Subject: Butterfly quadcopter for the spring range

Hello,

We mould plastic toys and assemble them by hand. We want to add a radio-controlled toy quadcopter shaped like a butterfly, for children from eight years, at 100,000 a year. It sells at the cheap end, so every gram and every minute at the bench counts. Our moulds open in one direction only, without slides, and the benches have screwdrivers but no wet glue.

It should read as a butterfly from across a room, with wings that glow from inside and no wires in sight. Please keep it within 225 mm wide, 190 mm long and 40 mm high, and under 85 g. It must hold its height by itself, because beginners can't, and answer our existing 2.4 GHz hand controller at 25 m.

The rating label will read 3.7 V and 16 W in flight, with 0.12 hours (a little over 7 minutes) of hovering per charge. It charges from an ordinary 5 V USB-C lead in under two hours.

It will be flown indoors and in summer gardens, in air up to 35 °C. It will hit walls and fall a metre onto carpet. The blade tips must not be the first thing to touch a wall or a hand at its side, and a parent should be able to replace a damaged propeller without tools.

It goes for toy safety testing to EN 71 and EN 62115. The battery must be out of reach without a tool, and nothing small may come loose when it is opened. An adult must also be able to stop the rotors at the craft itself, even if its program has hung.

Please send us a design we can cut moulds from.

Regards,
Product manager, toys

# The design

I start with weight, because it sets the rotors, the heat and the flight time. I aim for 68 g, but my sum of the pieces comes to about 72 g before wires: wing shell 20, lower frame 12.5, motors 15, cell 15, the rest about 10. I therefore size the drives for 74 g. That is 18.5 g, or 0.18 N, from each rotor in a hover.

**Four rotors inside a butterfly**

Rotors outside the wings would take two 60 mm discs out of the 225 mm width. That leaves 105 mm of butterfly, with bare blade tips at its edges. I put the rotors in openings in the wings instead, so the rim meets the wall first.

Should the craft fill the size limit? Scaling 201 x 170 mm up by 1.12 gives 225 x 190 mm and 67 mm propellers. The two large mouldings would gain about 8 g, and hover power goes as weight^1.5 over diameter: (82/74)^1.5 / 1.12 = 1.04. The larger craft needs more power, so I stay at 201 x 170 mm.

The rotor axes stand at 84 mm across and 79 mm along. Each opening is 64 mm and each propeller 59.8 mm, so the tips clear by 2.1 mm. The wings are 7.5 mm deep, from 21.5 to 29 mm above the floor, and the blades turn wholly within that depth.

The left and right openings come within 20 mm of each other, so a 25 mm wide cell level with either pair of axes would stick out into the rotors' air. It goes in the middle, where the openings curve away, and hangs below the wings. The upright motors already need that height. The cell sits 6.2 mm behind centre to offset the long front wings.

**Motors and their heat**

Gears would add parts and bench time, and brushless motors would need four more controllers. I use brushed coreless motors with the propeller straight on a 1 mm shaft. The motor gives 0.70 mN m per amp and has 0.68 ohm. A hover takes about 18,000 rpm and 1.5 A, which is 1.05 mN m before friction and equals the continuous rating. The motor's own two bronze bushes carry the shaft.

The board limits each motor to 2.3 A, reached at about 22,300 rpm. Lift goes with speed squared: 18.5 x (22.3/18)² = 28 g, or 1.5 times the hover load. That needs 0.70 mN m/A x 2335 rad/s + 2.3 x 0.68 = 3.2 V, which a fresh cell gives and a tired one does not.

Copper loss in a hover is 1.5² x 0.68 = 1.5 W per motor. A 7 mm can of the same length would have an eighth less wall to shed it, so I take the 8 mm can. Three windows in each cup bare it to the downwash.

**Two mouldings that close on each other**

Both large pieces are polypropylene. It is tough, it glows when thin, and it is light: 32.5 g of it would be 38 g in ABS. It glues badly, but the benches have no glue anyway.

Arms on the frame alone would be either open troughs that show the wires or closed tubes that need slides. I split each arm instead. The wing shell carries an upside-down channel, 5.2 mm wide, that ends in a cap over the motor. The lower frame carries the motor cup, three struts and a strip that closes the channel from below. Two kerbs on the strip, 1.6 mm apart, hold the two 0.8 mm motor leads.

The can presses into a 7.92 mm seat and rests on a ledge. Two loops on the cap snap about 0.4 mm under lugs on the cup. A screw then draws the cap's shoulder down on the can, so the motor doesn't depend on a press fit in warm plastic.

Most walls are 0.8 mm and the wing roof is 0.9 mm. Where a loop or window would be an undercut, steel of one mould half shuts on the other at 3.5 degrees. Twenty press pegs and eighteen screws hold the two mouldings together. All those screws cost bench time. They give a joint that opens for repair, but how many of them the pegs and snaps could replace is still to be worked out.

The door is moulded in ABS, the propellers in black PP and the feet in TPE, all without slides. Two foam pads are die cut.

**Power, board and lamps**

16 W for 0.12 h is 1.92 Wh, or 519 mAh at 3.7 V. I choose a standard 550 mAh pouch of 42 x 25 x 8 mm. The door under it hooks at the front and closes with a screw that stays captive in it.

One 0.8 mm four-layer board lies under the thorax. A barometer on its underside holds the height and looks into dry foam in a well. A quarter-wave wire, about 30 mm at 2.4 GHz, runs into the tail. The motor plugs are rated 2.5 A, above the 2.3 A limit. All four motors at that limit could draw 4 x 2.3 = 9.2 A from a low cell, slightly over the battery plug's 9 A. The controller must therefore also hold what they draw from the cell together to 8.5 A, which leaves 0.5 A for the lamps and the board.

A USB-C mouth in a side wall would need a slide, so the socket faces down through the frame and the craft charges on its back. The power button is a tab in the thorax that moves 0.45 mm. Pressing it holds the controller in reset through its own transistor, and the motor gates are pulled down. Its edge is 22 mm from the nearest blade tip.

Four LEDs in the wing roots shine outward, and a fifth sits under the head.

**Building and mending it**

Everything stacks on the lower frame: insert, feet, motors, foam, board, seven plugs, LEDs. The wing shell snaps on, the craft is turned over and the screws go in. The battery plug is joined outside the bay, then cell, plug and door follow. Propellers are pressed on last and should pull off by hand.

**Where the targets stand**

- Size: met as drawn, 201 x 170 x 33 mm against 225 x 190 x 40 mm. The guards and the larger cell must keep within that too.
- Mass: to be checked once the guards, motors and cell are drawn. My estimate without them is 74 g with wires, above the 68 g I aim for but under 85 g.
- Supply of 3.7 V: met, by one lithium cell of 3.7 V nominal.
- 16 W in flight: missed. A hover draws 4.7 A x 3.7 V = 17.4 W. Larger motors will waste less but added weight takes more, so I ask the buyer: may the label carry what the changed craft draws, if that is still over 16 W?
- 0.12 h: missed. 2.04 Wh / 17.4 W is 0.117 h with the cell run flat, and I estimate 6.6 minutes once the windings warm. A wider cell would push the bay further into the rear openings, where its corners already reach a little over 1 mm. The cell must grow downward instead, to at least 550 x 7.2 / 6.6 = 600 mAh plus what the added weight and the guards' drag take.
- Charging under two hours: met by calculation with the 550 mAh cell, to be tested with the larger one. 550 mAh at 0.45 A is 73 minutes, and I expect about 85 with the taper. At that rate the larger cell must stay under 550 x 120 / 85 = 776 mAh. A craft of 85 g would need 600 x (85 / 74)^1.5 = 739 mAh, or 114 minutes, before the guards' drag.
- Air at 35 °C: missed. I estimate the cans at 91 °C, and on poor assumptions just past the 100 °C or so that PP bears. A PA6 frame would stand more but adds about 3 g. Cups that hot could also burn a child who picks the craft up. It needs larger motors, sized to keep the cups safe to touch and well within what PP bears.
- Wall hits, one-metre fall, 25 m range and height hold: to be tested.
- Your existing hand controller: not shown to work yet. I need its radio protocol from you, to match the board's radio and program to it.
- EN 71 and EN 62115: missed while fingers can reach the blades and the cups could burn a child. To be tested once both are mended.
- Blade tips shielded at the side: met, as they turn 2.1 mm inside the rim and within its depth. Blades shielded from above and below: missed, as fingers can still enter. Each opening needs guards on both faces that keep a child's fingers out, yet let a parent reach the propeller without tools. Their gaps, catches and drag have still to be worked out.
- Battery behind a tool, with no loose screw: met, as the screw's 2 mm thread can't slip out through the door's 1.6 mm hole. The foam pad on the door is small too, and its bond has still to be proved.
- Propeller change without tools: to be tested. Nothing but the press fit holds the propeller, but its pull-off force isn't known yet.
- Stop at the craft with a hung program: provided for in the circuit, to be tested on the first boards.
- No wires in sight: met from outside, as every lead runs within the mouldings. Shadows of leads in the lit wings, butterfly look from across a room and glow of the wings: to be judged on first mouldings.
- Moulds without slides: met. No wet glue: open until the door's pad is specified with a self-adhesive back.
- Cost and bench time: not costed, and to be worked out for 100,000 a year before release. The 21 screws are the first place to look.

Three weak spots remain. Late in a flight, with hot windings, I estimate only 23 g of lift per rotor, so climbs will be lazy. At 85 g a hover alone would take 85 / 4 = 21 g, so the larger motors must lift more as well as run cooler. The centre of mass lies about 2 mm forward, which loads the front motors 5% more (2 / 39.5) and takes them as far past their continuous rating. The larger motors must be rated for that extra load. On its back the craft rests on the button's crown. Its 0.7 N should not press a button that I expect to need about 4 N, but that needs a trial. Pushing the charging plug in may well press it, though the motors stay dead while it is down. The controller must also keep them off after that, for as long as the charger is connected.

The guards, the larger motors and the larger cell aren't in the model that follows. I hold back its release for them, and together they may add 11 g at most (85 - 74).

design.py (build123d, millimetres) builds the pieces and their assembly, and ends with product, the parts list, where each made piece names the folder of its shop programs. Its other words: bodies: what moves as one, the first standing still; joins: how the copies of a body hold; joints: a tree, each at 0 in the pose drawn; stops: copies that meet at the end of a range; followers: pushed along until they touch; cables: drawn only; order: each copy with the way it comes from, and how far; show: about six seconds of the product at work; limbs: a latch, tab or flap that bends as part of its piece; yearly: how many are made in a year; spec: the ratings, loads, sizes and flows of such a product; turn: leaves its place by turning; aside: pushed off its place meanwhile; drives: what moves each axis; balances: it walks, flies, swims or balances. Part 1 of 2:

FILE: design.py
"""Butterfly toy quadcopter. The antennae point to -y, so the craft's own left is +x."""
import functools
import math

from build123d import *


# ---- Wings: the +x half, as chains of tangent arcs through these points
WING_TOP, RIM_Z = 29, 21.5
WALL, ROOF, PLATE = 0.8, 0.9, 0.8  # side walls, wing top and lower frame
CEILING, PLATE_TOP = WING_TOP - ROOF, RIM_Z + PLATE
DRAFT, EDGE_R = 1, 0.9
PLAY, FIT = 0.15, 0.2  # at each side of a moulded edge; on a diameter, and at a catch
SEAM_PLAY, LEAD_IN, PLATE_DRAFT = 0.3, 0.3, 5  # between shell and frame at each side, the chamfer in the shell's walls, the lean of the plate's edge
SHUT = 3.5  # degrees, where the steel of one mould half shuts on the other
VALLEY = (48.5, -1.8)
NOSE, REAR_HEADING = (0, -54), 29.3  # the front wing leaves the nose in a straight line
FRONT_WING = [(12.6, -64.7), (59.3, -83.2), (87, -80.3), (100.5, -60.9), (93.8, -35.6), (82.8, -21.6), VALLEY]
REAR_WING = [VALLEY, (61.9, 7.2), (79.2, 42), (72.5, 77), (57.3, 84), (29.9, 73.9), (13.4, 62.4), (0, 46.5)]
NOSE_R, VALLEY_R, TAIL_R = 3, 2, 3
ROTOR_X, ROTOR_Y, OPENING_R, MOUTH_R = 42, 39.5, 32, 1.4
# Notches round each opening: corners as (x, y, radius)
FRONT_NOTCHES = [
    [(66, -26.4, 0), (86, -26.2, 0.9), (70, -37.2, 0)],
    [(69, -46.4, 0), (94.6, -70.6, 1.1), (70.3, -63.9, 2), (46.9, -72, 1.4), (46.2, -77.5, 1.8), (42.5, -77.5, 1.8), (40.6, -69, 0)],
]
REAR_NOTCHES = [
    [(24.6, 64.5, 0), (27.2, 69.6, 0.9), (35, 69.6, 0)],
    [(49.5, 67.2, 0), (64.9, 80.6, 1.2), (62, 61, 0)],
    [(69, 52.6, 0), (77.2, 49.7, 1.6), (72, 43, 0)],
]
# Where a notch pinches the rim, the frame's plate runs on under the notch's wall: (x, y, radius)
NECKS = [(84.6, -26.6, 3.6), (44.3, -78.2, 4.6), (77.2, 49.2, 3.4), (26.8, 69.8, 3)]
# Sunk panels: (corner radius, corners)
PANEL_DEPTH, PANEL_DRAFT = 0.5, 45
PANELS = [
    (0.8, [(64.9, -13.7), (72.6, -25.1), (79.2, -24.6), (78, -21.5)]),
    (1.5, [(75.7, -34.7), (76.3, -40.3), (87.2, -37), (83.3, -29.5)]),
    (1.1, [(75.7, -42.7), (75.3, -47.3), (93.5, -64.2), (91.4, -50), (88.3, -39.2)]),
    (1.1, [(69.5, -65.4), (60.2, -68.8), (61, -77.4), (74, -75.6), (87.4, -72)]),
    (1.7, [(48.2, -73), (48.2, -77.6), (57.8, -77.6), (57.2, -69.7)]),
    (0.7, [(35.5, 73.2), (51.6, 71.9), (59.6, 79.8)]),
    (0.9, [(67.1, 77), (63.7, 64.6), (67, 61.4), (72.3, 65.3)]),
    (0.9, [(68.3, 60.7), (73.1, 52.6), (76.4, 52.3), (73.2, 63.9)]),
]

# ---- Insect body: rows of (y, centre x, half width, base z, crown z, flare of the foot)
BODY_Z = 27
BODY = [
    (-84.2, 4.7, 0.7, 26.6, 27.3, 0), (-83.2, 4.7, 1.6, 26.6, 28.2, 0), (-81.5, 4.8, 2.3, 26.6, 28.9, 0), (-78.5, 4.9, 3, 26.6, 29.7, 0),
    (-74, 4.9, 3.4, 26.6, 30.5, 0), (-69, 4.3, 3.5, 26.6, 31.2, 0), (-64, 3.3, 3.4, 26.6, 31.7, 0), (-59, 2.1, 3.3, 26.7, 32, 0),
    (-54, 1.1, 3.6, 27.4, 32.2, 0.2), (-49, 0.3, 4, 28.3, 32.2, 0.6), (-44, 0, 4, 28.7, 32.2, 0.8), (-39, 0, 3.9, 28.7, 32.2, 0.8),
    (-34, 0, 4, 28.7, 32.3, 0.8), (-29, 0, 4.4, 28.7, 32.4, 0.8), (-24, 0, 5.4, 28.7, 32.5, 0.8), (-19.5, 0, 7, 28.7, 32.7, 0.7),
    (-15.5, 0, 8.9, 28.7, 32.9, 0.5), (-12, 0, 11.4, 28.7, 33.1, 0.4), (-8.5, 0, 13.7, 28.7, 33.2, 0.3), (-4, 0, 15, 28.7, 33.3, 0.3),
    (0, 0, 14.3, 28.7, 33.2, 0.3), (3, 0, 11.7, 28.7, 33, 0.3), (6, 0, 8.4, 28.7, 32.7, 0.4), (9.5, 0, 5.9, 28.7, 32.2, 0.4),
    (14, 0, 6.1, 28.7, 31.9, 0.4), (19, 0, 5.2, 28.7, 31.4, 0.5), (24, 0, 3.9, 28.7, 30.9, 0.6), (29, 0, 3, 28.6, 30.5, 0.6),
    (34, 0, 3, 28.3, 30.3, 0.5), (39, 0, 3.6, 27.6, 30.2, 0.2), (44, 0, 3.9, 26.9, 30.2, 0), (49, 0, 3.9, 26.6, 30, 0),
    (54, 0, 3.6, 26.6, 29.6, 0), (57.5, 0, 3, 26.6, 29, 0), (59.7, 0, 2.2, 26.6, 28.4, 0), (61, 0, 1.3, 26.6, 27.8, 0), (61.5, 0, 0.7, 26.6, 27.3, 0),
]
# The hollow under it: rows of (y, half width, crown z)
HOLLOW_Z, HOLLOW_FLARE = 26.5, 0.3
HOLLOW = [
    (-56.3, 4.7, 30.8), (-53.5, 3.8, 31), (-50, 2.8, 31.2), (-45, 2.4, 31.3), (-39, 2.4, 31.3), (-33, 2.5, 31.4), (-27, 3.1, 31.5), (-21, 4.7, 31.7), (-15.5, 7.4, 32),
    (-10.5, 11.4, 32.2), (-4.5, 14.2, 32.4), (0, 12.8, 32.3), (3.5, 9, 32), (7.5, 5.2, 31.4), (13, 4.7, 30.9), (19, 4, 30.4),
    (25, 2.7, 29.8), (31, 2.1, 29.3), (37, 2.3, 29.2), (43, 2.7, 29.2), (49, 2.8, 29), (54, 2.4, 28.6), (58, 1.5, 27.9),
]
ANTENNA_SLOT = [(1.6, -57.3, 0.4), (2.3, -66, 20), (3.7, -76.8, 0.8), (6.3, -76.8, 0.8), (6.7, -69.5, 15), (2.5, -57.3, 0.4)]
# Coring from below: (y, roof z) of the slit between the antennae, and rows of (y, centre x, half width, crown z) under each tip
HEAD_CORE_W, HEAD_CORE = 1.5, [(-55.5, 30.6), (-58, 30.1), (-61, 29), (-64, 27.5)]
TIP_CORE = [(-82.4, 4.8, 1.2, 27.6), (-80.2, 4.85, 1.9, 28.3), (-77.7, 4.9, 2.3, 28.9)]
# The button's crown is level with the thorax, so that the craft can lie on its back while it charges
BUTTON_Y, BUTTON_R, BUTTON_TOP, BUTTON_EDGE_Z, BUTTON_FOOT_Z = -3.2, 3.5, 33.3, 33, 32.6
SIGN_R, SIGN_W, SIGN_GAP, SIGN_DEPTH = 1.8, 0.45, 90, 0.25  # the sunk ring and bar on it
BODY_TOP = BUTTON_TOP + 0.5
SLIT, TAB_W, TAB_ROOT_Y = 0.5, 4.1, 2.9
PUSH_POST_D, PUSH_GAP = 2, 0.2

# ---- Pods: angles from +x about the rotor's axis; a strut is (angle, radius at which it reaches the frame's plate)
PLATE_R = OPENING_R + WALL + SEAM_PLAY
ARM_ANGLE = math.degrees(math.atan2(ROTOR_Y, ROTOR_X))
PODS = [
    dict(at=(ROTOR_X, -ROTOR_Y), notches=FRONT_NOTCHES, arm=180 - ARM_ANGLE, pin=-71, struts=[(46, PLATE_R), (-31, 58.6), (-108, PLATE_R)], pegs=[-135, -99], rib=3.7),
    dict(at=(ROTOR_X, ROTOR_Y), notches=REAR_NOTCHES, arm=180 + ARM_ANGLE, pin=18, struts=[(139, PLATE_R), (60, 45.4), (-29, PLATE_R)], pegs=[-42, 0, 104, 147], rib=6),
]
LOOP_ANGLE = 80  # the two snap loops stand this far to either side of the pin
POD_R, SEAM_Z, CAP_TOP, CAP_HOLE_R = 4.9, 17, 23, 2.7
LOOP_IN, LOOP_OUT, LOOP_W, LOOP_TOP, LOOP_BOTTOM = 4.98, 5.9, 6, 18.2, 12.9
LUG_W, LUG_R, LUG_Z = 3, 5.55, 14.5
PIN_R, PIN_D, PIN_TOP, PIN_BOTTOM = 6.5, 2.8, 19.5, 14.2
SOCKET_D, SOCKET_TOP, SOCKET_BOTTOM, POD_SCREW_Z = 4.4, 16.6, 12.2, 13.3
CUP_BOTTOM, CUP_FLOOR, CUP_END_R, CUP_KNEE = 1.6, 2.6, 3.3, (4.8, 5)
WINDOW_W, WINDOW_TOP, SILL_Z, SILL_R, SEAT_L = 2.4, 9.9, 3.8, 3.78, 2.8
LINTEL_R = SILL_R + (WINDOW_TOP - SILL_Z) * math.tan(math.radians(SHUT))
GROOVE_R = LINTEL_R + 0.07  # a shallow groove up the bore from each window lets the core draw
DUCT_W, DUCT_R, CHANNEL_W = 3.4, 6.8, 1.9
ARM_W, ARM_H, ARM_WALL, ARM_CHAMFER, ARM_START, ARM_BLEND = 5.2, 2.7, 0.8, 1, 4, 0.6
ARM_SLOPE = (RIM_Z - SEAM_Z) / (PLATE_R - ARM_START)
STRIP_W, STRIP_T, KERB_H = ARM_W - 2 * (ARM_WALL + SEAM_PLAY), 0.75, 0.7  # the frame's strip that closes each arm from below; its kerbs hold the leads
STRUT_W, STRUT_H, STRUT_START, STRUT_Z = 2.1, 2.2, 4.4, 6.2
FOOT_D, FOOT_STEM_D, FOOT_BEAD_D, FOOT_TOP = 5.8, 3, 3.7, 3.6

# ---- 816 coreless motor and propeller
MOTOR_D, MOTOR_L, MOTOR_Z, SHAFT_D, SHAFT_OUT, PRESS = 8, 17, 4.8, 1, 5, 0.08
MOTOR_TOP = MOTOR_Z + MOTOR_L
CAN_WALL, CAP_FLANGE, TUBE_D, TUBE_Z, BUSH_D, BUSH_L, BUSH_OUT = 0.4, 0.6, 2.2, 4.5, 1.7, 1.2, 0.3
COMMUTATOR_D, SHAFT_Z, WINDING_Z, TERMINAL_R = 1.5, 1.1, 3.2, 2.2
MAGNET_D, WINDING_BORE, WINDING_D = 5.9, 6.2, 6.9
HUB_D, HUB_Z, HUB_H, HUB_WAIST, VENT_D = 4.2, 22.4, 6.6, (1.7, 5.4), 0.6
HUB_BORE = 0.95
PROP_R, TIP_R, BLADE_Z, CAMBER = 29.9, 1.2, 4, 0.03
BLADE_EDGE = 0.55  # the trailing edge, thick enough to fill
# The aerofoil behind its round nose: (share of the chord, share of the thickness)
AEROFOIL = [(0.04, 0.48), (0.16, 0.87), (0.36, 1), (0.64, 0.92)]
# Blade stations: (radius, chord, pitch angle, thickness)
BLADE = [(1, 4.2, 35, 1.3), (6, 6.7, 25, 1.1), (11, 7.6, 20, 1), (16, 7.9, 17, 0.95), (21, 7.5, 15, 0.9), (26, 6.3, 13, 0.9), (31, 4.6, 12, 0.85)]

# ---- Screws (1.4 x 4 tapping) and press pegs, no more than 35 apart round the wings
SCREW_D, SCREW_L, HEAD_D, HEAD_H = 1.4, 4, 2.7, 1.16
PILOT_D, CLEAR_D, BOSS_D, RECESS_D, RECESS_Z = 1.1, 1.6, 3.2, 3, 22.6
BOSS_Z = RECESS_Z + WALL
SHELL_SCREWS = [(6.2, -31.5), (5.6, 38.5), (45.5, 0), (73, -72.5), (85, -38), (71.8, 60), (51, 76)]
WING_PEG_D, WING_PEG_H, PEG_BOSS_D, RIM_PEG_R = 1.4, 3, 2.9, 34.4
OPEN_PEGS = [(53, -76.5), (93, -58), (72, -20.8), (68.9, 70.5)]  # each in a boss of its own; those in the narrow rims enter cross ribs
WING_PEGS = OPEN_PEGS + [(pod["at"][0] + RIM_PEG_R * math.cos(math.radians(a)), pod["at"][1] + RIM_PEG_R * math.sin(math.radians(a))) for pod in PODS for a in pod["pegs"]]

# ---- Battery bay, door and battery. The cell lies behind the middle, against the weight of the long front wings
BAY = [(6.4, -26.3, 2), (14.1, -17.5, 2), (14.1, 28.6, 2.5)]  # its rear corners reach 1 into the rear openings
BAY_Z, BAY_WALL, BAY_DRAFT, DOOR_T = 9, 1.05, 0.6, 1.2
CELL_W, CELL_L, CELL_H, CELL_Y, CELL_Z = 25, 42, 8, 6.2, 10  # 802540 pouch, taped full width over its protection strip
TRAY_Z, TRAY_FRONT, TRAY_BACK = CELL_Z + CELL_H, CELL_Y - CELL_L / 2 - 0.4, 21  # its flat underside and the bulkhead under its front edge bear the cell
TUNNEL_W, TUNNEL_Z, TUNNEL_END, HATCH_L = 7.2, 19.7, 5.2, 6  # the way of the board's lead over the cell
LEDGE_Y, LEDGE_TOP, HOOK_W, HOOK_T, HOOK_GRIP, DOOR_SWING = -24.1, 9.9, 7, 1.1, 1.1, 25
HOOK_HEEL, HOOK_TOE, HOOK_Z = LEDGE_Y + FIT, LEDGE_Y - HOOK_GRIP, DOOR_T + LEDGE_TOP - BAY_Z + FIT
LIP_W, LIP_H, LIP_L = 1, 0.8, 34
PAD_W, PAD_L, PAD_T = 18, 24, 1.5  # soft foam, squeezed by a third
# The door's captive M2 screw is wound once through the smaller hole in the ear; its neck then turns free there, and its thread draws back into the tower
LOCK_D, LOCK_L, LOCK_THREAD_L, LOCK_NECK_D, LOCK_HEAD_D, LOCK_HEAD_H = 2, 8, 3, 1.4, 4, 1.6
DOOR_SCREW_Y, EAR_D, TOWER_D, TOWER_H = 31.2, 6, 4.4, 3.5
INSERT_D, INSERT_L, INSERT_Z, INSERT_BOSS_D = 3, 3, BAY_Z + TOWER_H, 5.4

# ---- Flight board and what stands on it
BOARD = [(7.5, -21.5, 1), (22.5, -5.5, 1), (22.5, 5.5, 1), (7.5, 21.5, 1)]
BOARD_Z, BOARD_T = 22.9, 0.8
BOARD_TOP = BOARD_Z + BOARD_T
MOUNT_X, MOUNT_Y, MOUNT_HOLE_D, PEG_D = 5.6, 17.2, 1.7, 1.5
BOARD_SCREWS, BOARD_PEGS = [(MOUNT_X, MOUNT_Y), (-MOUNT_X, MOUNT_Y)], [(MOUNT_X, -MOUNT_Y), (-MOUNT_X, -MOUNT_Y)]
BOARD_RESTS, REST_D = [(20.2, -6.4), (20.2, 6.4)], 1.8
# 1.25 mm sockets (PicoBlade 53048): (distance of the pins from the centre, way the mouth faces). All their tails hang over the tray
LEAD_SOCKETS = [*[(14.3, a) for a in (-ARM_ANGLE, 180 + ARM_ANGLE, 180 - ARM_ANGLE, ARM_ANGLE)], (13.4, -90)]  # four motors and the headlamp
LAMP_SOCKETS = [(10.7, 0), (10.7, 180)]  # two wing lamps each
SMALL = dict(poles=2, pitch=1.25, wide=4.25, high=3.5, back=1, mouth=4.5, deep=3.2, grip=1, tail=2.3)
WIDE = dict(SMALL, poles=4, wide=6.75)
POWER = dict(poles=2, pitch=2, wide=5.9, high=3.6, back=1.35, mouth=6.25, deep=4.6, grip=4, tail=0)  # BT2.0 with 1 mm round pins, on leads; housing sizes estimated
POWER_PAIR_L, POWER_PAIR_Y, POWER_LEAD_Y = POWER["back"] + POWER["mouth"] + POWER["grip"], -19.1, 3
PIN_HOLE_D, LEAD_HOLE_D, SOCKET_WALL, PLUG_PRESS = 0.5, 1.1, 0.5, 0.04
USB_X, USB_W, USB_T, USB_H, USB_PLAY = 18.5, 8.94, 3.16, 5.5, 0.4  # USB Type-C receptacle shell
USB_BASE, USB_LEGS, USB_HOLE_D = (3.8, 8.3, 1), (4.3, 4.8), 0.7
# A well at each side of the bay: one takes the charging socket with its base and legs, the other the barometer's foam
WELL_X, WELL_W, WELL_L, WELL_Z = 17.8, 7.4, 10.4, 18.4
FOAM_W, FOAM_L, FOAM_T = 6.8, 9.8, 4  # dry open-cell foam, which the sensor's lid dents by 0.45
SWITCH_W, SWITCH_BODY_H, SWITCH_H, STEM_D, SWITCH_TRAVEL = 5.1, 1.5, 3.5, 2, 0.25
PUSH_Z = BOARD_TOP + SWITCH_H + PUSH_GAP
BAROMETER, AERIAL = (-WELL_X, 0), (0, 19.6)

# ---- Lamps: 3 mm LEDs as (x, y, z of the flange's back, way they point); those of the wings lie in the roots and shine outward
LED_D, FLANGE_D, FLANGE_T, LED_L, LEG, LEG_L, LEG_PITCH = 3, 3.8, 1, 5.2, 0.5, 4, 2.5
WING_LAMPS = [(35, -3.3, 24.4, -8), (35, 3.3, 24.4, 8)]
HEADLAMP = (0, -52.3, 19.95, -90)
CRADLE_W, LAMP_POST_D, LAMP_POST_AT = 4.8, 1.6, 2.8
CHIN_W, CHIN_FRONT, CHIN_BACK, CHIN_Z = 9, -54.2, -41, 17
LEAD_D, MOTOR_LEAD_D, POWER_LEAD_D = 0.6, 0.8, 1.3  # 30, 26 and 24 AWG

UP = (Align.CENTER, Align.CENTER, Align.MIN)
DOWN = (Align.CENTER, Align.CENTER, Align.MAX)
OUT = (Align.MIN, Align.CENTER, Align.MIN)


def level(z):
    return Plane.XY.offset(z)


def radial(pod, angle):
    """The place whose +x points away from a rotor's axis at that angle."""
    return Location((*pod["at"], 0), angle)


def polar(radius, angle, z=0):
    return Location((0, 0, z), angle) * Location((radius, 0, 0))


def both_sides(points):
    return [(side * x, *rest) for x, *rest in points for side in (1, -1)]


def rounded(corners):
    """A polygon through (x, y, corner radius)."""
    with BuildSketch() as shape:
        Polygon(*[c[:2] for c in corners], align=None)
        for x, y, r in corners:
            if r:
                fillet(shape.vertices().sort_by_distance((x, y, 0))[0], r)
    face = shape.face()
    return face if face.normal_at().Z > 0 else -face


def symmetric(half):
    return rounded(half + [(-x, y, r) for x, y, r in reversed(half)])


def oblong(width, front, back, r=0):
    return symmetric([(width / 2, front, r), (width / 2, back, r)])


def grown(face, by):
    return Face(face.outer_wire().offset_2d(by)) if by else face


def drafted(face, z0, z1, angle=DRAFT):
    """A prism that has the face's size at z0 and narrows toward z1."""
    with BuildPart() as prism:
        extrude(level(z0) * face, z1 - z0, dir=(0, 0, 1))
        if angle:
            draft([f for f in prism.faces() if abs(f.normal_at().Z) < 0.5], level(z0), math.copysign(angle, z1 - z0))
    return prism.part


def post(d, z0, z1, angle=DRAFT):
    """A round post that has that diameter at z1, its free end, and thickens toward z0."""
    root = d / 2 + abs(z1 - z0) * math.tan(math.radians(angle))
    return turned([(0, z0), (root, z0), (d / 2, z1), (0, z1)])


def pilot(mouth, floor):
    """The cored hole for a tapping screw."""
    return post(PILOT_D - 0.05, mouth, floor, 0.6)


def peg(d, z0, z1):
    """A straight peg with a pointed lead-in."""
    return turned([(0, z0), (d / 2, z0), (d / 2, z1 - 2 * LEAD_IN), (d / 2 - LEAD_IN, z1), (0, z1)])


def turned(profile, arc=360):
    """A profile of (r, z) revolved about z, evenly to both sides of +x."""
    with BuildPart() as ring:
        with BuildSketch(Plane.XZ.rotated((0, 0, -arc / 2))):
            Polygon(*profile, align=None)
        revolve(axis=Axis.Z, revolution_arc=arc)
    return ring.part


def web(profile, width, angle=0):
    """A profile of (x, z) drawn out evenly to both sides; with a draft angle it has that width at its top and narrows downward."""
    with BuildPart() as slab:
        with BuildSketch(Plane.XZ):
            Polygon(*profile, align=None)
        extrude(amount=width / 2, both=True)
        if angle:
            draft(slab.faces().filter_by(Axis.Y), level(max(z for x, z in profile)), -angle)
    return slab.part


@functools.cache
def wing_outline():
    with BuildSketch() as wings:
        with BuildLine():
            for ahead, points in ((Line(NOSE, FRONT_WING[0]) % 1, FRONT_WING), (Vector(1, 0).rotate(Axis.Z, REAR_HEADING), REAR_WING)):
                for start, end in zip(points, points[1:]):
                    ahead = TangentArc(start, end, tangent=ahead) % 1
            mirror(about=Plane.YZ)
        make_face()
        for x, y, r in [(*NOSE, NOSE_R), (*REAR_WING[-1], TAIL_R), *both_sides([(*VALLEY, VALLEY_R)])]:
            fillet(wings.vertices().sort_by_distance((x, y, 0))[0], r)
    return wings.face()


def opening(pod):
    """A rotor's opening with its notches."""
    with BuildSketch() as hole:
        with Locations(radial(pod, 180)):
            Circle(OPENING_R)
        for notch in pod["notches"]:
            add(rounded(notch))
        fillet([v for v in hole.vertices() if abs(math.dist((v.X, v.Y), pod["at"]) - OPENING_R) < 0.001 and v.X > ROTOR_X - OPENING_R + 1], MOUTH_R)
    return hole.face()


def wing_block(inset, top, angle=DRAFT):
    """The drafted wings up to a height, set in from their outline; the openings are cut on the +x side."""
    with BuildPart() as block:
        add(drafted(grown(wing_outline(), -inset), RIM_Z, top, angle))
        spread = (top - RIM_Z) * math.tan(math.radians(angle))
        for pod in PODS:
            add(drafted(grown(opening(pod), inset + spread), top, RIM_Z, angle), mode=Mode.SUBTRACT)
    return block.part


def panel(r, corners):
    return rounded([(x, y, r) for x, y in corners])


def wing_room():
    """The hollow in the wings with its lead-in, less the floors of the sunk panels and the cross ribs that take the rim's pegs."""
    with BuildPart() as room:
        add(wing_block(WALL, CEILING))
        add(wing_block(WALL - LEAD_IN, RIM_Z + 2 * LEAD_IN, 30))
        for r, corners in PANELS:
            add(drafted(grown(panel(r, corners), 0.3), CEILING, WING_TOP - PANEL_DEPTH - WALL, PANEL_DRAFT), mode=Mode.SUBTRACT)
        for pod in PODS:
            start, end = OPENING_R, OPENING_R + pod["rib"]
            with Locations(*[radial(pod, angle) for angle in pod["pegs"]]):
                add(web([(start, PLATE_TOP), (end, PLATE_TOP), (end + 0.1, WING_TOP), (start, WING_TOP)], PEG_BOSS_D, 0.6), mode=Mode.SUBTRACT)
    return room.part


def neck_relief(x, y, r):
    """The step in a notch's wall, under which the plate passes."""
    with BuildPart() as relief:
        with Locations((x, y)):
            add(post(2 * (r + SEAM_PLAY), RIM_Z, PLATE_TOP, PLATE_DRAFT))
        add(drafted(grown(wing_outline(), -WALL - SEAM_PLAY), RIM_Z, PLATE_TOP, 0), mode=Mode.INTERSECT)
    return relief.part


def hump(rows):
    """A smooth ridge along y; flare takes each section from a round arch to a bell."""
    with BuildPart() as ridge:
        for y, centre, half, base, crown, flare in rows:
            foot, knee = 0.97 - 0.42 * flare, 0.45 - 0.35 * flare
            side = [(1, 0), (foot, knee), (0.62, (64 - 12 * knee) / 50)]
            poles = side + [(0, side[-1][1])] + [(-u, v) for u, v in reversed(side)]
            with BuildSketch(Plane.XZ.offset(-y)):
                with BuildLine():
                    arch = Bezier(*[(centre + u * half, base + v * (crown - base)) for u, v in poles])
                    Line(arch @ 1, arch @ 0)
                make_face()
        loft()
    return ridge.part


def hollow(more=0):
    return hump([(y + more * ((y > 55) - (y < -55)), 0, half + more, HOLLOW_Z - more, crown + more, HOLLOW_FLARE) for y, half, crown in HOLLOW])


def antenna_cores(more=0):
    """The pockets under the head and under an antenna's tip."""
    (back, _), (front, _), middle = HEAD_CORE[0], HEAD_CORE[-1], TIP_CORE[1][0]
    head = web([(back, HOLLOW_Z), *[(y - more, z + more) for y, z in HEAD_CORE], (front - more - 0.1, HOLLOW_Z)], HEAD_CORE_W + 2 * more, -DRAFT)
    tip = hump([(y + more * ((y > middle) - (y < middle)), x, half + more, HOLLOW_Z, crown + more, 0) for y, x, half, crown in TIP_CORE])
    return [head.rotate(Axis.Z, 90), tip]


def rim_rib():
    """The rim's wall, carried on up through the hollow at the nose and the tail."""
    with BuildPart() as rib:
        add(drafted(grown(wing_outline(), 0.15), BODY_TOP, HOLLOW_Z - 1))
        add(drafted(grown(wing_outline(), -WALL - 0.12), HOLLOW_Z - 1, BODY_TOP), mode=Mode.SUBTRACT)
    return rib.part


def arm_z(r):
    """Height of an arm's lower edge at that distance from the rotor's axis."""
    return SEAM_Z + (r - ARM_START) * ARM_SLOPE


def arm_section(inset, below=0):
    """An arm's chamfered section, set in by that much."""
    half, top, corner = ARM_W / 2 - inset, ARM_H - inset, ARM_CHAMFER - 0.6 * inset
    return symmetric([(half, -below, 0), (half, top - corner, 0), (half - corner, top, 0)])


def along_arm(section, start, end):
    """A section that rises along +x with the arm's lower edge."""
    with BuildPart() as bar:
        with BuildSketch(Plane.YZ.offset(start).shift_origin((start, 0, arm_z(start)))):
            add(section)
        extrude(amount=(end - start) * math.hypot(1, ARM_SLOPE), dir=(1, 0, ARM_SLOPE))
    return bar.part


def arm_bar(inset, start, end, below=0):
    return along_arm(arm_section(inset, below), start, end)


def arm_root():
    """The blend by which an arm runs into the rim."""
    with BuildPart() as collar:
        for r, inset in ((OPENING_R - ARM_BLEND - 0.2, 0.1), (OPENING_R + 0.2, -ARM_BLEND)):
            with BuildSketch(Plane.YZ.offset(r).shift_origin((r, 0, arm_z(r)))):
                add(arm_section(inset))
        loft()
    return collar.part


def strut_notch(reach):
    """The gap in the rim's lower edge through which a strut enters; the rim bears on the strut there."""
    return web([(reach - 5.2, RIM_Z - 1), (reach + 0.2, RIM_Z - 1), (reach + 0.2, PLATE_TOP), (reach - 5, PLATE_TOP)], STRUT_W + 2 * SEAM_PLAY, -PLATE_DRAFT)


def loop_inside(z):
    """Radius of a snap loop's inner face, which opens downward."""
    return LOOP_IN + (SEAM_Z - z) * math.tan(math.radians(SHUT))


def snap_loop():
    """A U that hangs outside the motor cap and catches under the cup's lug."""
    with BuildPart() as loop:
        with BuildSketch(Plane.YZ):
            with Locations((0, LOOP_BOTTOM)):
                Trapezoid(LOOP_W, LOOP_TOP - LOOP_BOTTOM, 90 - DRAFT, align=(Align.CENTER, Align.MIN))
            fillet(vertices().group_by(Axis.Y)[0], 1)
            with Locations((0, LUG_Z - FIT)):
                Trapezoid(LUG_W + 2 * PLAY, LOOP_TOP - LUG_Z + 1, 90 + DRAFT, align=(Align.CENTER, Align.MIN), mode=Mode.SUBTRACT)
        extrude(amount=LOOP_OUT + 1)
        add(turned([(LOOP_IN + 0.5, LOOP_BOTTOM), (LOOP_OUT + 0.05, LOOP_BOTTOM), (LOOP_OUT - 0.05, LOOP_TOP - 0.6), (LOOP_OUT - 0.5, LOOP_TOP - 0.1), (POD_R - 0.4, LOOP_TOP - 0.1),
                    (POD_R - 0.4, SEAM_Z), (LOOP_IN, SEAM_Z), (loop_inside(LOOP_BOTTOM + 0.5), LOOP_BOTTOM + 0.5)], 120), mode=Mode.INTERSECT)
    return loop.part


def motor_cap(pod):
    """Cap, arm, snap loops and screw pin of one pod, about the rotor's axis."""
    arm, pin = Location((0, 0, 0), pod["arm"]), Location((0, 0, 0), pod["pin"])
    with BuildPart() as cap:
        with Locations(arm):
            add(post(2 * POD_R - 0.2, SEAM_Z, CAP_TOP))
        fillet(cap.edges().sort_by(Axis.Z)[-1], 0.3)
        with Locations(arm):
            add([arm_bar(0, ARM_START, OPENING_R + 0.3), arm_root()])
        with PolarLocations(0, 2, pod["pin"] - LOOP_ANGLE, 4 * LOOP_ANGLE):
            add(snap_loop())
        with Locations(pin):
            add(web([(POD_R - 0.6, SEAM_Z), (PIN_R, SEAM_Z), (PIN_R, PIN_TOP), (POD_R - 0.6, PIN_TOP)], PIN_D - 0.2))
        with Locations(polar(PIN_R, pod["pin"])):
            add(turned([(0, PIN_BOTTOM), (PIN_D / 2 - 0.3, PIN_BOTTOM), (PIN_D / 2 - 0.03, PIN_BOTTOM + 0.3), (PIN_D / 2, SEAM_Z), (PIN_D / 2 - 0.03, PIN_TOP), (0, PIN_TOP)]))
            add(pilot(PIN_BOTTOM, PIN_TOP - 1), mode=Mode.SUBTRACT)
        # The screw draws the cap's shoulder down on the can
        bore = MOTOR_D / 2 + 0.05
        with Locations(arm):
            add(turned([(0, SEAM_Z), (bore + 0.4, SEAM_Z), (bore + 0.08, SEAM_Z + 0.4), (bore, MOTOR_TOP), (CAP_HOLE_R, MOTOR_TOP), (CAP_HOLE_R, CAP_TOP), (0, CAP_TOP)]), mode=Mode.SUBTRACT)
    return cap.part


def lamp_place(x, y, z, way):
    return Location((x, y, z), way)


def make_wing_shell():
    """Wings, insect body, power tab, arms and motor caps: one moulding, open below."""
    with BuildPart() as shell:
        add(wing_block(0, WING_TOP))
        fillet(shell.faces().sort_by(Axis.Z)[-1].edges(), EDGE_R)
        for r, corners in PANELS:
            add(drafted(panel(r, corners), WING_TOP, WING_TOP - PANEL_DEPTH, PANEL_DRAFT), mode=Mode.SUBTRACT)
        # Body from the antenna's tip to the tail
        add(split(hump(BODY), level(BODY_Z), mode=Mode.PRIVATE))
        add(drafted(rounded(ANTENNA_SLOT), BODY_TOP, BODY_Z - 0.5, 0.7), mode=Mode.SUBTRACT)
        for pod in PODS:
            with Locations(pod["at"]):
                add(motor_cap(pod))
        # Hollow rims, body and arms
        add(wing_room(), mode=Mode.SUBTRACT)
        for room in (hollow(), *antenna_cores()):
            add(room - rim_rib(), mode=Mode.SUBTRACT)
        add([neck_relief(*neck) for neck in NECKS], mode=Mode.SUBTRACT)
        for pod in PODS:
            with Locations(radial(pod, pod["arm"])):
                add(arm_bar(ARM_WALL, 2, PLATE_R + 1, below=1), mode=Mode.SUBTRACT)
            for angle, reach in pod["struts"]:
                with Locations(radial(pod, angle)):
                    add(strut_notch(reach), mode=Mode.SUBTRACT)
        # Bosses for screws and pegs, and posts that hold the board and the lamps down
        with Locations(*SHELL_SCREWS):
            add(post(BOSS_D, CEILING + 0.2, BOSS_Z))
            add(pilot(BOSS_Z, CEILING - 0.5), mode=Mode.SUBTRACT)
        with Locations(*OPEN_PEGS):
            add(post(PEG_BOSS_D, CEILING + 0.2, PLATE_TOP))
        with Locations(*WING_PEGS):
            bore, floor = (WING_PEG_D - PRESS) / 2, WING_TOP - PANEL_DEPTH - WALL - 0.1
            add(turned([(0, PLATE_TOP), (bore + LEAD_IN, PLATE_TOP), (bore, PLATE_TOP + LEAD_IN), (bore, PLATE_TOP + WING_PEG_H - LEAD_IN), (bore - 0.1, floor), (0, floor)]), mode=Mode.SUBTRACT)
        with Locations(*BOARD_RESTS):
            add(post(REST_D, CEILING + 0.3, BOARD_TOP + 0.05))
        for x, y, z, way in WING_LAMPS:
            with Locations(lamp_place(x, y, 0, way) * Location((LAMP_POST_AT, 0, 0))):
                add(post(LAMP_POST_D, CEILING + 0.3, z + LED_D / 2 + 0.05))
        split(bisect_by=Plane.YZ)
        mirror(about=Plane.YZ)
        # Power button on a tab that bends, with its post down to the switch
        seat = BUTTON_R + SLIT / 2
        with Locations((0, BUTTON_Y, BUTTON_FOOT_Z)):
            Cylinder(seat, BODY_TOP - BUTTON_FOOT_Z, align=UP, mode=Mode.SUBTRACT)
        with BuildSketch(Plane.XZ.offset(-BUTTON_Y)):
            with BuildLine():
                crown = TangentArc((0, BUTTON_TOP), (seat, BUTTON_EDGE_Z), tangent=(1, 0))
                Polyline(crown @ 1, (seat, BUTTON_FOOT_Z), (PUSH_POST_D / 2 + 0.1, BUTTON_FOOT_Z), (PUSH_POST_D / 2, PUSH_Z), (0, PUSH_Z), crown @ 0)
            make_face()
        revolve(axis=Axis((0, BUTTON_Y, 0), (0, 0, 1)))
        with BuildSketch(level(BUTTON_TOP - SIGN_DEPTH)), Locations((0, BUTTON_Y)):
            SlotArc(Edge.make_circle(SIGN_R, start_angle=SIGN_GAP / 2 - 90, end_angle=270 - SIGN_GAP / 2), SIGN_W)
            with Locations((0, -SIGN_R / 2)):
                SlotCenterToCenter(SIGN_R + SIGN_W, SIGN_W, rotation=90)
        extrude(amount=2 * SIGN_DEPTH, mode=Mode.SUBTRACT)
        with BuildSketch(level(WING_TOP + 1)):
            for more, mode in ((SLIT, Mode.ADD), (0, Mode.SUBTRACT)):
                with Locations((0, BUTTON_Y)):
                    Circle(BUTTON_R + more, mode=mode)
                    Rectangle(TAB_W + 2 * more, TAB_ROOT_Y - BUTTON_Y, align=(Align.CENTER, Align.MIN), mode=mode)
        extrude(amount=BODY_TOP - WING_TOP, mode=Mode.SUBTRACT)
    return shell.part


def strut(reach):
    """Runs from the plate down to the cup."""
    half = STRUT_H / 2
    knee = reach - (reach - STRUT_START) * (RIM_Z + half - PLATE_TOP) / (RIM_Z - STRUT_Z)
    with BuildPart() as bar:
        # A low rib up the cup's side, which widens with the core's fin, lets the core draw
        add(turned([(STRUT_START, STRUT_Z), (POD_R + 0.14, STRUT_Z), (POD_R + 0.06, LUG_Z), (STRUT_START, LUG_Z)], 60))
        add(web([(3, STRUT_Z), (POD_R + 1, STRUT_Z), (POD_R + 1, LUG_Z), (3, LUG_Z)], STRUT_W + 0.1 + 2 * (LUG_Z - STRUT_Z) * math.tan(math.radians(SHUT)), SHUT), mode=Mode.INTERSECT)
        add(web([(STRUT_START, STRUT_Z - half), (reach, RIM_Z - half), (reach + 1.8, RIM_Z), (reach + 1.8, PLATE_TOP), (knee, PLATE_TOP), (STRUT_START, STRUT_Z + half)], STRUT_W))
    return bar.part


def kerbs():
    """Two ridges along an arm's strip: the motor's leads are pressed in between them, and their outer slopes lead the arm down."""
    foot, top = STRIP_T / 2, STRIP_T + KERB_H
    with BuildSketch() as pair:
        Polygon((MOTOR_LEAD_D, foot), (STRIP_W / 2, foot), (STRIP_W / 2, top - LEAD_IN), (STRIP_W / 2 - 0.2, top), (MOTOR_LEAD_D, top), align=None)
        mirror(about=Plane.YZ)
    return along_arm(pair.sketch, DUCT_R + 0.7, PLATE_R + 0.6)


def motor_cup(pod):
    """Cup, lugs, screw socket, wire duct, arm strip and struts of one pod, about the rotor's axis."""
    arm, seat = Location((0, 0, 0), pod["arm"]), (MOTOR_D - PRESS) / 2
    duct_in, duct_top = DUCT_R - ARM_WALL, arm_z(DUCT_R) + STRIP_T
    with BuildPart() as cup:
        with Locations(arm):
            add(turned([(0, CUP_BOTTOM), (CUP_END_R, CUP_BOTTOM), CUP_KNEE, (POD_R + 0.02, LUG_Z), (POD_R - 0.02, SEAM_Z), (0, SEAM_Z)]))
            add(web([(2.8, CUP_BOTTOM + 0.1), (DUCT_R - 0.15, 4.3), (DUCT_R, arm_z(DUCT_R)), (duct_in, arm_z(duct_in)), (duct_in, SEAM_Z), (2.8, SEAM_Z)], DUCT_W + 0.1, 0.5))
            add(web([(duct_in, arm_z(duct_in)), (PLATE_R, RIM_Z), (PLATE_R + 1, RIM_Z), (PLATE_R + 1, RIM_Z + STRIP_T), (PLATE_R, RIM_Z + STRIP_T), (DUCT_R, duct_top), (duct_in, duct_top - 0.4)], STRIP_W))
            add(kerbs())
        with PolarLocations(0, 2, pod["pin"] - LOOP_ANGLE, 4 * LOOP_ANGLE):
            add(turned([(POD_R - 0.6, LUG_Z), (LUG_R, LUG_Z), (LUG_R, LUG_Z + 0.5), (POD_R - 0.35, SEAM_Z - 0.2), (POD_R - 0.6, SEAM_Z - 0.2)], math.degrees(LUG_W / LUG_R)))
        with Locations(Location((0, 0, 0), pod["pin"])):
            add(web([(4, SOCKET_BOTTOM), (PIN_R, SOCKET_BOTTOM), (PIN_R, SOCKET_TOP), (4, SOCKET_TOP)], SOCKET_D - 1))
        with Locations(polar(PIN_R, pod["pin"])):
            add(turned([(0, SOCKET_BOTTOM), (SOCKET_D / 2 - 0.04, SOCKET_BOTTOM), (SOCKET_D / 2, LUG_Z), (SOCKET_D / 2 - 0.04, SOCKET_TOP), (0, SOCKET_TOP)]))
            bore = (PIN_D + FIT) / 2
            add(turned([(0, SOCKET_BOTTOM), (bore - 0.05, SOCKET_BOTTOM), (bore - 0.05, POD_SCREW_Z), (CLEAR_D / 2, POD_SCREW_Z), (CLEAR_D / 2, PIN_BOTTOM), (bore, PIN_BOTTOM), (bore + 0.03, SOCKET_TOP), (0, SOCKET_TOP)]), mode=Mode.SUBTRACT)
        for angle, reach in pod["struts"]:
            with Locations(Location((0, 0, 0), angle)):
                add(strut(reach))
        # Bore with lead-in, press seat, ledge and the foot's hole, and the groove for the leads
        with Locations(arm):
            add(turned([(0, CUP_BOTTOM), (FOOT_STEM_D / 2, CUP_BOTTOM), (FOOT_STEM_D / 2, CUP_FLOOR), (2.6, CUP_FLOOR), (2.9, MOTOR_Z), (seat, MOTOR_Z), (seat, MOTOR_Z + SEAT_L),
                        (seat + 0.1, SEAM_Z - 0.4), (seat + 0.4, SEAM_Z), (0, SEAM_Z)]), mode=Mode.SUBTRACT)
            add(web([(2, SILL_Z - 0.3), (4, SILL_Z - 0.3), (duct_in - 0.15, 4.9), (duct_in, SEAM_Z), (2, SEAM_Z)], CHANNEL_W, 0.5), mode=Mode.SUBTRACT)
        with PolarLocations(0, 3, pod["pin"] - LOOP_ANGLE, 3 * LOOP_ANGLE):
            add(cup_window(), mode=Mode.SUBTRACT)
    return cup.part


def window_slot():
    return web([(2, CUP_BOTTOM), (POD_R + 0.3, CUP_BOTTOM), (POD_R + 0.3, WINDOW_TOP), (2, WINDOW_TOP)], WINDOW_W, -0.6)


def cup_window():
    """A window opens where a groove down the bore meets a slot up the outside."""
    inside = turned([(0, SILL_Z), (SILL_R, SILL_Z), (LINTEL_R, WINDOW_TOP), (GROOVE_R, SEAM_Z), (0, SEAM_Z)], 120)
    under_sill = turned([(0, CUP_BOTTOM), (SILL_R - 0.03, CUP_BOTTOM), (SILL_R, SILL_Z), (0, SILL_Z)], 120)
    with BuildPart() as window:
        add(window_slot())
        add([inside, under_sill], mode=Mode.SUBTRACT)
        add(inside & web([(2, SILL_Z), (POD_R, SILL_Z), (POD_R, SEAM_Z), (2, SEAM_Z)], WINDOW_W + 0.15, 0.6))
    return window.part


def lamp_stop(floor):
    """The rib behind an LED's flange, on which its legs lie."""
    return web([(-WALL - 0.05, floor), (-0.05, floor), (-0.05, -LEG / 2), (-WALL - 0.05, -LEG / 2)], CRADLE_W)


def lamp_slot():
    """The U in which an LED's lens lies."""
    with BuildPart() as slot:
        with BuildSketch(Plane.YZ.offset(FLANGE_T - 0.1)):
            with Locations((0, LED_D)):
                SlotCenterToCenter(2 * LED_D, LED_D + 0.06, rotation=90)
        extrude(amount=2)
    return slot.part


def chin(inset):
    return oblong(CHIN_W - 2 * inset, CHIN_FRONT + inset, CHIN_BACK - inset, 1.8 - inset)


def tray(more=0):
    return grown(oblong(2 * (BAY[1][0] - BAY_WALL), TRAY_FRONT, TRAY_BACK, 1), more)


def tunnel(more=0):
    return oblong(TUNNEL_W + 2 * more, TRAY_FRONT - WALL - 0.5, TUNNEL_END + more)


def well(more=0):
    return grown(oblong(WELL_W, -WELL_L / 2, WELL_L / 2, 1), more).moved(Location((WELL_X, 0)))


def ledge_shaft():
    """The shaft down the bay's nose through which the core forms the top of the door's ledge."""
    front, lean = BAY[0][1], (PLATE_TOP - LEDGE_TOP) * math.tan(math.radians(SHUT))
    with BuildPart() as shaft:
        add(drafted(grown(symmetric(BAY), 0.25 - BAY_WALL), PLATE_TOP, LEDGE_TOP, BAY_DRAFT))
        add(web([(front, LEDGE_TOP), (LEDGE_Y + 0.1, LEDGE_TOP), (LEDGE_Y + 0.1 + lean, PLATE_TOP), (front, PLATE_TOP)], CELL_W), rotation=(0, 0, 90), mode=Mode.INTERSECT)
    return shaft.part


def frame_plate():
    """Lies between the shell's walls, and runs on under them at the necks."""
    inset = WALL + SEAM_PLAY
    with BuildPart() as plate:
        add(wing_block(inset, PLATE_TOP, PLATE_DRAFT))
        with BuildSketch(level(RIM_Z)):
            for x, y, r in NECKS:
                with Locations((x, y)):
                    Circle(r)
            add(grown(wing_outline(), -inset - 0.3), mode=Mode.INTERSECT)
            add([opening(pod) for pod in PODS], mode=Mode.SUBTRACT)
        extrude(amount=PLATE)
    return plate.part


def battery_bay():
    """Walls, the tray that is sunk under the board, the bulkhead before the cell and the ledge for the door's hook; the plug lies in the nose."""
    bay, across = symmetric(BAY), 2 * BAY[1][0] - BAY_WALL
    room, front, bulkhead = grown(bay, 0.1 - BAY_WALL), BAY[0][1], TRAY_FRONT - WALL
    with BuildPart() as box:
        add(drafted(bay, RIM_Z, BAY_Z, BAY_DRAFT))
        # The room stops short at the rear, where its corners need a roof of their own
        with BuildPart(mode=Mode.SUBTRACT):
            add(drafted(room, BAY_Z, RIM_Z, BAY_DRAFT))
            add(drafted(oblong(across + 1, TRAY_BACK, BAY[2][1]), RIM_Z, RIM_Z - PLATE, 0), mode=Mode.SUBTRACT)
        add(drafted(oblong(across, bulkhead - 0.1, TRAY_BACK + WALL), RIM_Z, TRAY_Z, BAY_DRAFT))
        add(web([(bulkhead - 0.06, TRAY_Z), (bulkhead + 0.03, CELL_Z), (TRAY_FRONT - 0.05, CELL_Z), (TRAY_FRONT + 0.04, TRAY_Z)], across), rotation=(0, 0, 90))
        # The ledge's edge is bevelled, so that the door swings on it
        bevel = (LEDGE_TOP - BAY_Z) * math.tan(math.radians(DOOR_SWING))
        add(web([(front, BAY_Z), (LEDGE_Y - bevel, BAY_Z), (LEDGE_Y, LEDGE_TOP), (front, LEDGE_TOP)], across).rotate(Axis.Z, 90) & drafted(grown(bay, -BAY_WALL / 2), BAY_Z, RIM_Z, 0))
    return box.part

def make_lower_frame():
    """The plate that closes the wings from below, with struts, motor cups, battery bay and headlamp chin."""
    with BuildPart() as frame:
        add(frame_plate())
        for pod in PODS:
            with Locations(pod["at"]):
                add(motor_cup(pod))
        add(battery_bay())
        # Tray, with the tunnel for the board's lead and a hatch that its socket passes
        add(drafted(tray(), PLATE_TOP, TRAY_Z + PLATE), mode=Mode.SUBTRACT)
        add(drafted(oblong(TUNNEL_W + 2 * WALL, TRAY_FRONT - WALL / 2, TUNNEL_END + WALL), TRAY_Z, TUNNEL_Z + PLATE))
        add(drafted(tunnel(0.1), BAY_Z, TUNNEL_Z, BAY_DRAFT), mode=Mode.SUBTRACT)
        add(drafted(oblong(TUNNEL_W - 0.6, TUNNEL_END - 0.3 - HATCH_L, TUNNEL_END - 0.3, 0.6), TUNNEL_Z, TUNNEL_Z + PLATE, 0), mode=Mode.SUBTRACT)
        add(ledge_shaft(), mode=Mode.SUBTRACT)
        # Wells beside the bay
        add(drafted(well(WALL), RIM_Z, WELL_Z - PLATE))
        add(drafted(well(), PLATE_TOP, WELL_Z), mode=Mode.SUBTRACT)
        # Chin under the nose, for the headlamp
        add(drafted(chin(0), RIM_Z, CHIN_Z))
        add(drafted(chin(WALL), PLATE_TOP, CHIN_Z + PLATE), mode=Mode.SUBTRACT)
        with Locations(lamp_place(*HEADLAMP)):
            add(lamp_stop(CHIN_Z + 0.5 - HEADLAMP[2]))
            add(lamp_slot(), mode=Mode.SUBTRACT)
        # Lamp cradles, screw recesses, pegs and the board's seats
        for lamp in WING_LAMPS:
            floor = PLATE_TOP - lamp[2]
            with Locations(lamp_place(*lamp)):
                add(lamp_stop(floor))
                add(web([(FLANGE_T + 0.05, floor), (FLANGE_T + 0.05 + WALL, floor), (FLANGE_T + 0.05 + WALL, 0.8), (FLANGE_T + 0.05, 0.8)], CRADLE_W))
                add(lamp_slot(), mode=Mode.SUBTRACT)
        with Locations(*SHELL_SCREWS):
            add(post(RECESS_D + 2 * WALL, PLATE_TOP, BOSS_Z))
            add(turned([(0, RIM_Z), (RECESS_D / 2, RIM_Z), (RECESS_D / 2, RECESS_Z), (CLEAR_D / 2, RECESS_Z), (CLEAR_D / 2, BOSS_Z), (0, BOSS_Z)]), mode=Mode.SUBTRACT)
        with Locations(*WING_PEGS):
            add(peg(WING_PEG_D, PLATE_TOP, PLATE_TOP + WING_PEG_H))
        with Locations(*BOARD_RESTS):
            add(post(REST_D, PLATE_TOP, BOARD_Z))
        with Locations(BOARD_SCREWS[0]):
            add(post(BOSS_D - 0.2, TRAY_Z + PLATE, BOARD_Z))
            add(pilot(BOARD_Z, TRAY_Z + PLATE + 0.1), mode=Mode.SUBTRACT)
        with Locations(BOARD_PEGS[0]):
            add([post(BOSS_D - 0.2, PLATE_TOP, BOARD_Z), peg(PEG_D, BOARD_Z, BOARD_TOP + 0.9)])
        split(bisect_by=Plane.YZ)
        mirror(about=Plane.YZ)
        # Cored boss for the door screw's insert, and the hole for the charging socket's mouth
        add(drafted(oblong(INSERT_D + 0.4, BAY[2][1] - 0.5, DOOR_SCREW_Y), RIM_Z, INSERT_Z, BAY_DRAFT))
        with Locations((0, DOOR_SCREW_Y)):
            add(post(INSERT_BOSS_D, RIM_Z, INSERT_Z, BAY_DRAFT))
            add(post(INSERT_D, INSERT_Z, INSERT_Z + INSERT_L + 1, 0), mode=Mode.SUBTRACT)
            add(post(INSERT_BOSS_D - 2 * WALL, PLATE_TOP, INSERT_Z + INSERT_L + 1 + PLATE), mode=Mode.SUBTRACT)
        with Locations((USB_X, 0)):
            add(drafted(usb_outline(USB_PLAY), WELL_Z, WELL_Z - PLATE, 0), mode=Mode.SUBTRACT)
    return frame.part


def usb_outline(more=0):
    with BuildSketch() as shell:
        SlotOverall(USB_W + 2 * more, USB_T + 2 * more, rotation=90)
    return shell.face()


def make_battery_door():
    """Hooks over the ledge in the bay's nose, swings shut and is screwed at the rear."""
    lean = (RIM_Z - BAY_Z) * math.tan(math.radians(BAY_DRAFT))
    with BuildPart() as door:
        with BuildSketch():
            add(grown(symmetric(BAY), -lean))
            add(oblong(2 * CELL_W, HOOK_HEEL, DOOR_SCREW_Y), mode=Mode.INTERSECT)
            with Locations((0, DOOR_SCREW_Y - 2)):
                SlotCenterToCenter(4, EAR_D, rotation=90)
        extrude(amount=DOOR_T)
        chamfer(door.faces().sort_by(Axis.Z)[0].edges(), 0.3)
        with Locations((0, DOOR_SCREW_Y)):
            add(post(TOWER_D, DOOR_T, DOOR_T + TOWER_H))
            add(post(LOCK_D + 0.3, DOOR_T + TOWER_H, DOOR_T), mode=Mode.SUBTRACT)
            Hole(LOCK_NECK_D / 2 + FIT / 2)
        # Cooling slots before and behind the pad
        with BuildSketch(), Locations((0, CELL_Y)), GridLocations(9, PAD_L + 7, 2, 2):
            SlotOverall(7, 1.5)
        extrude(amount=DOOR_T, mode=Mode.SUBTRACT)
        hook = [(HOOK_HEEL, DOOR_T), (HOOK_HEEL + HOOK_T, DOOR_T), (HOOK_HEEL + HOOK_T, HOOK_Z + HOOK_T - 0.4), (HOOK_HEEL + HOOK_T - 0.4, HOOK_Z + HOOK_T), (HOOK_TOE, HOOK_Z + HOOK_T),
                (HOOK_TOE, HOOK_Z + 0.3), (HOOK_TOE + 0.3, HOOK_Z), (HOOK_HEEL, HOOK_Z)]
        add(web(hook, HOOK_W), rotation=(0, 0, 90))
        with Locations(*both_sides([(BAY[1][0] - BAY_WALL - PLAY - LIP_W / 2, CELL_Y, DOOR_T)])):
            Box(LIP_W, LIP_L, LIP_H, align=UP)
    return door.part


def blade_point(chord, pitch, hand, share, lift=0):
    """A point above a blade's camber line, that share of the chord behind its nose; hand 1 turns anticlockwise."""
    ahead, camber = (0.5 - share) * chord, CAMBER * chord * (4 * share * (1 - share) - 0.5)
    return hand * ahead * math.cos(math.radians(pitch)), BLADE_Z + ahead * math.sin(math.radians(pitch)) + camber + lift


def propeller(hand):
    with BuildPart() as prop:
        for r, chord, pitch, thick in BLADE:
            back = [(share, part * thick / 2) for share, part in AEROFOIL] + [(1, BLADE_EDGE / 2)]
            points = [(share, -lift) for share, lift in reversed(back)] + [(0, 0)] + back
            with BuildSketch(Plane.YZ.offset(r)):
                with BuildLine():
                    skin = Edge.make_spline([blade_point(chord, pitch, hand, *point) for point in points], parameters=list(range(len(points))))
                    add(skin)
                    Line(skin @ 1, skin @ 0)
                make_face()
        loft()
        # Tip with rounded corners
        add(drafted(symmetric([(PROP_R - 5, -6, 0), (PROP_R, -2.2, TIP_R), (PROP_R, 2.2, TIP_R), (PROP_R - 5, 6, 0)]), 0, HUB_H, 0), mode=Mode.INTERSECT)
        add(prop.part.rotate(Axis.Z, 180))
        with BuildSketch(Plane.YZ):
            add(rounded([(0, 0, 0), (HUB_D / 2 - 0.1, 0, 0), (HUB_D / 2, HUB_WAIST[0], 0), (HUB_D / 2, HUB_WAIST[1], 0), (HUB_D / 2 - 0.05, HUB_H, 0.8), (0, HUB_H, 0)]))
        revolve(axis=Axis.Z)
        # Press bore with lead-in; the shaft's end stops on the step to the vent
        bore, depth = HUB_BORE / 2, MOTOR_TOP + SHAFT_OUT - HUB_Z
        add(turned([(0, 0), (bore + 0.3, 0), (bore, 0.3), (bore, depth), (VENT_D / 2, depth), (VENT_D / 2, HUB_H), (0, HUB_H)]), mode=Mode.SUBTRACT)
    return prop.part


def make_propeller_a():
    """Turns clockwise, seen from above."""
    return propeller(-1)


def make_propeller_b():
    """Turns anticlockwise, seen from above."""
    return propeller(1)


def make_foot():
    with BuildPart() as foot:
        with BuildSketch(Plane.XZ):
            add(rounded([(0, 0, 0), (FOOT_D / 2, 0, 0.8), (FOOT_D / 2, CUP_BOTTOM, 0), (FOOT_STEM_D / 2, CUP_BOTTOM, 0), (FOOT_STEM_D / 2, CUP_FLOOR, 0),
                         (FOOT_BEAD_D / 2, CUP_FLOOR, 0), (FOOT_BEAD_D / 2, CUP_FLOOR + 0.3, 0), (FOOT_STEM_D / 2 - 0.3, FOOT_TOP, 0), (0, FOOT_TOP, 0)]))
        revolve(axis=Axis.Z)
    return foot.part


SMALL_SOCKETS, WIDE_SOCKETS = ([polar(r, a, BOARD_TOP) for r, a in sockets] for sockets in (LEAD_SOCKETS, LAMP_SOCKETS))


def make_flight_board():
    with BuildPart() as board:
        with BuildSketch():
            add(symmetric(BOARD))
            with Locations(*BOARD_SCREWS, *BOARD_PEGS):
                Circle(MOUNT_HOLE_D / 2, mode=Mode.SUBTRACT)
            for sockets, size in ((LEAD_SOCKETS, SMALL), (LAMP_SOCKETS, WIDE)):
                with Locations(*[polar(r, a) for r, a in sockets]), GridLocations(0, size["pitch"], 1, size["poles"]):
                    Circle(PIN_HOLE_D / 2, mode=Mode.SUBTRACT)
            with Locations((0, POWER_LEAD_Y)), GridLocations(POWER["pitch"], 0, 2, 1):
                Circle(LEAD_HOLE_D / 2, mode=Mode.SUBTRACT)
            with Locations((USB_X, 0)), GridLocations(*USB_LEGS, 2, 2):
                Circle(USB_HOLE_D / 2, mode=Mode.SUBTRACT)
        extrude(amount=BOARD_T)
    return board.part


def make_barometer_foam():
    with BuildPart() as foam:
        with BuildSketch():
            RectangleRounded(FOAM_W, FOAM_L, 1)
        extrude(amount=FOAM_T)
    return foam.part


def make_battery_pad():
    with BuildPart() as pad:
        with BuildSketch():
            RectangleRounded(PAD_W, PAD_L, 2)
        extrude(amount=PAD_T)
    return pad.part


# ---- Bought parts
def make_motor_can():
    """Drawn can with the tube that carries the magnet and both bushes."""
    r, top = MOTOR_D / 2, MOTOR_L
    with BuildPart() as can:
        add(turned([(r - CAN_WALL, CAP_FLANGE), (r, CAP_FLANGE), (r, top - 0.3), (r - 0.3, top), (TUBE_D / 2, top), (TUBE_D / 2, top + BUSH_OUT), (BUSH_D / 2, top + BUSH_OUT),
                    (BUSH_D / 2, TUBE_Z), (TUBE_D / 2, TUBE_Z), (TUBE_D / 2, top - CAN_WALL), (r - CAN_WALL, top - CAN_WALL)]))
        with Locations((0, 0, top)), PolarLocations(2.2, 4, 45):
            Hole(0.4, CAN_WALL)
    return can.part


def sleeve(outer, inner, z0, z1):
    return turned([(inner / 2, z0), (outer / 2, z0), (outer / 2, z1), (inner / 2, z1)])


def make_motor_magnet():
    return sleeve(MAGNET_D, TUBE_D, TUBE_Z, MOTOR_L - 1)


def make_motor_bush():
    return sleeve(BUSH_D, SHAFT_D + 0.03, 0, BUSH_L)


def make_motor_shaft():
    top = MOTOR_L + SHAFT_OUT
    return turned([(0, SHAFT_Z), (SHAFT_D / 2, SHAFT_Z), (SHAFT_D / 2, top - 0.1), (SHAFT_D / 2 - 0.1, top), (0, top)])


def make_motor_winding():
    """Self-supporting copper cup on its commutator."""
    outer, inner = WINDING_D / 2, WINDING_BORE / 2
    return turned([(SHAFT_D / 2, SHAFT_Z + 0.1), (COMMUTATOR_D / 2, SHAFT_Z + 0.1), (COMMUTATOR_D / 2, WINDING_Z), (outer, WINDING_Z), (outer, MOTOR_L - 1), (inner, MOTOR_L - 1),
                   (inner, WINDING_Z + 0.8), (BUSH_D / 2, WINDING_Z + 0.8), (BUSH_D / 2, TUBE_Z - 0.05), (SHAFT_D / 2, TUBE_Z - 0.05)])


def make_brush_cap():
    """End plug with two brushes and the terminals of both leads."""
    plug = MOTOR_D / 2 - CAN_WALL
    with BuildPart() as cap:
        add(turned([(0, 0), (MOTOR_D / 2, 0), (MOTOR_D / 2, CAP_FLANGE), (plug, CAP_FLANGE), (plug, WINDING_Z - 0.4), (plug - 0.8, WINDING_Z - 0.4), (plug - 0.8, SHAFT_Z - 0.05), (0, SHAFT_Z - 0.05)]))
        with PolarLocations(COMMUTATOR_D / 2 + 0.1, 2), Locations((0, 1.2, SHAFT_Z + 0.5)):
            Box(0.16, 3.6, 0.8, align=UP)
        with Locations((TERMINAL_R - 0.3, 0, 0)), GridLocations(0, MOTOR_LEAD_D, 1, 2):
            Box(0.6, 0.4, 0.7, align=DOWN)
    return cap.part


def socket(poles, pitch, wide, high, back, mouth, deep, grip, tail):
    """A side-entry socket, mouth toward +x, with a keyway in its roof; one that stands on the board has its tails on the origin."""
    with BuildPart() as header:
        with Locations((-back, 0, 0)):
            Box(back + mouth, wide, high, align=OUT)
        with Locations((mouth - deep, 0, SOCKET_WALL)):
            Box(deep, wide - 2 * SOCKET_WALL, high - 2 * SOCKET_WALL, align=OUT, mode=Mode.SUBTRACT)
            Box(deep, pitch, high, align=OUT, mode=Mode.SUBTRACT)
        if tail:
            with GridLocations(0, pitch, 1, poles):
                Cylinder(PIN_HOLE_D / 2 - 0.05, tail, align=DOWN)
    return header.part


def plug(poles, pitch, wide, high, back, mouth, deep, grip, tail):
    """The keyed housing that fits it, drawn pushed home."""
    with BuildPart() as housing:
        with Locations((mouth - deep, 0, SOCKET_WALL)):
            Box(deep, wide - 2 * SOCKET_WALL + PLUG_PRESS, high - 2 * SOCKET_WALL, align=OUT)
            Box(deep, pitch - 0.1, high - SOCKET_WALL - 0.1, align=OUT)
        with Locations((mouth, 0, 0.2)):
            Box(grip, wide, high - 0.3, align=OUT)
    return housing.part


def make_usb_socket():
    with BuildPart() as usb:
        extrude(usb_outline(), USB_H)
        Box(*USB_BASE, align=UP)
        with GridLocations(*USB_LEGS, 2, 2):
            Box(0.8, 1, 2, align=UP)
            Cylinder(USB_HOLE_D / 2 - 0.05, BOARD_T, align=DOWN)
        extrude(usb_outline(-0.3).moved(Location((0, 0, 0.8))), USB_H, mode=Mode.SUBTRACT)
        Box(0.7, 6.69, USB_H - 0.8, align=UP)
    return usb.part
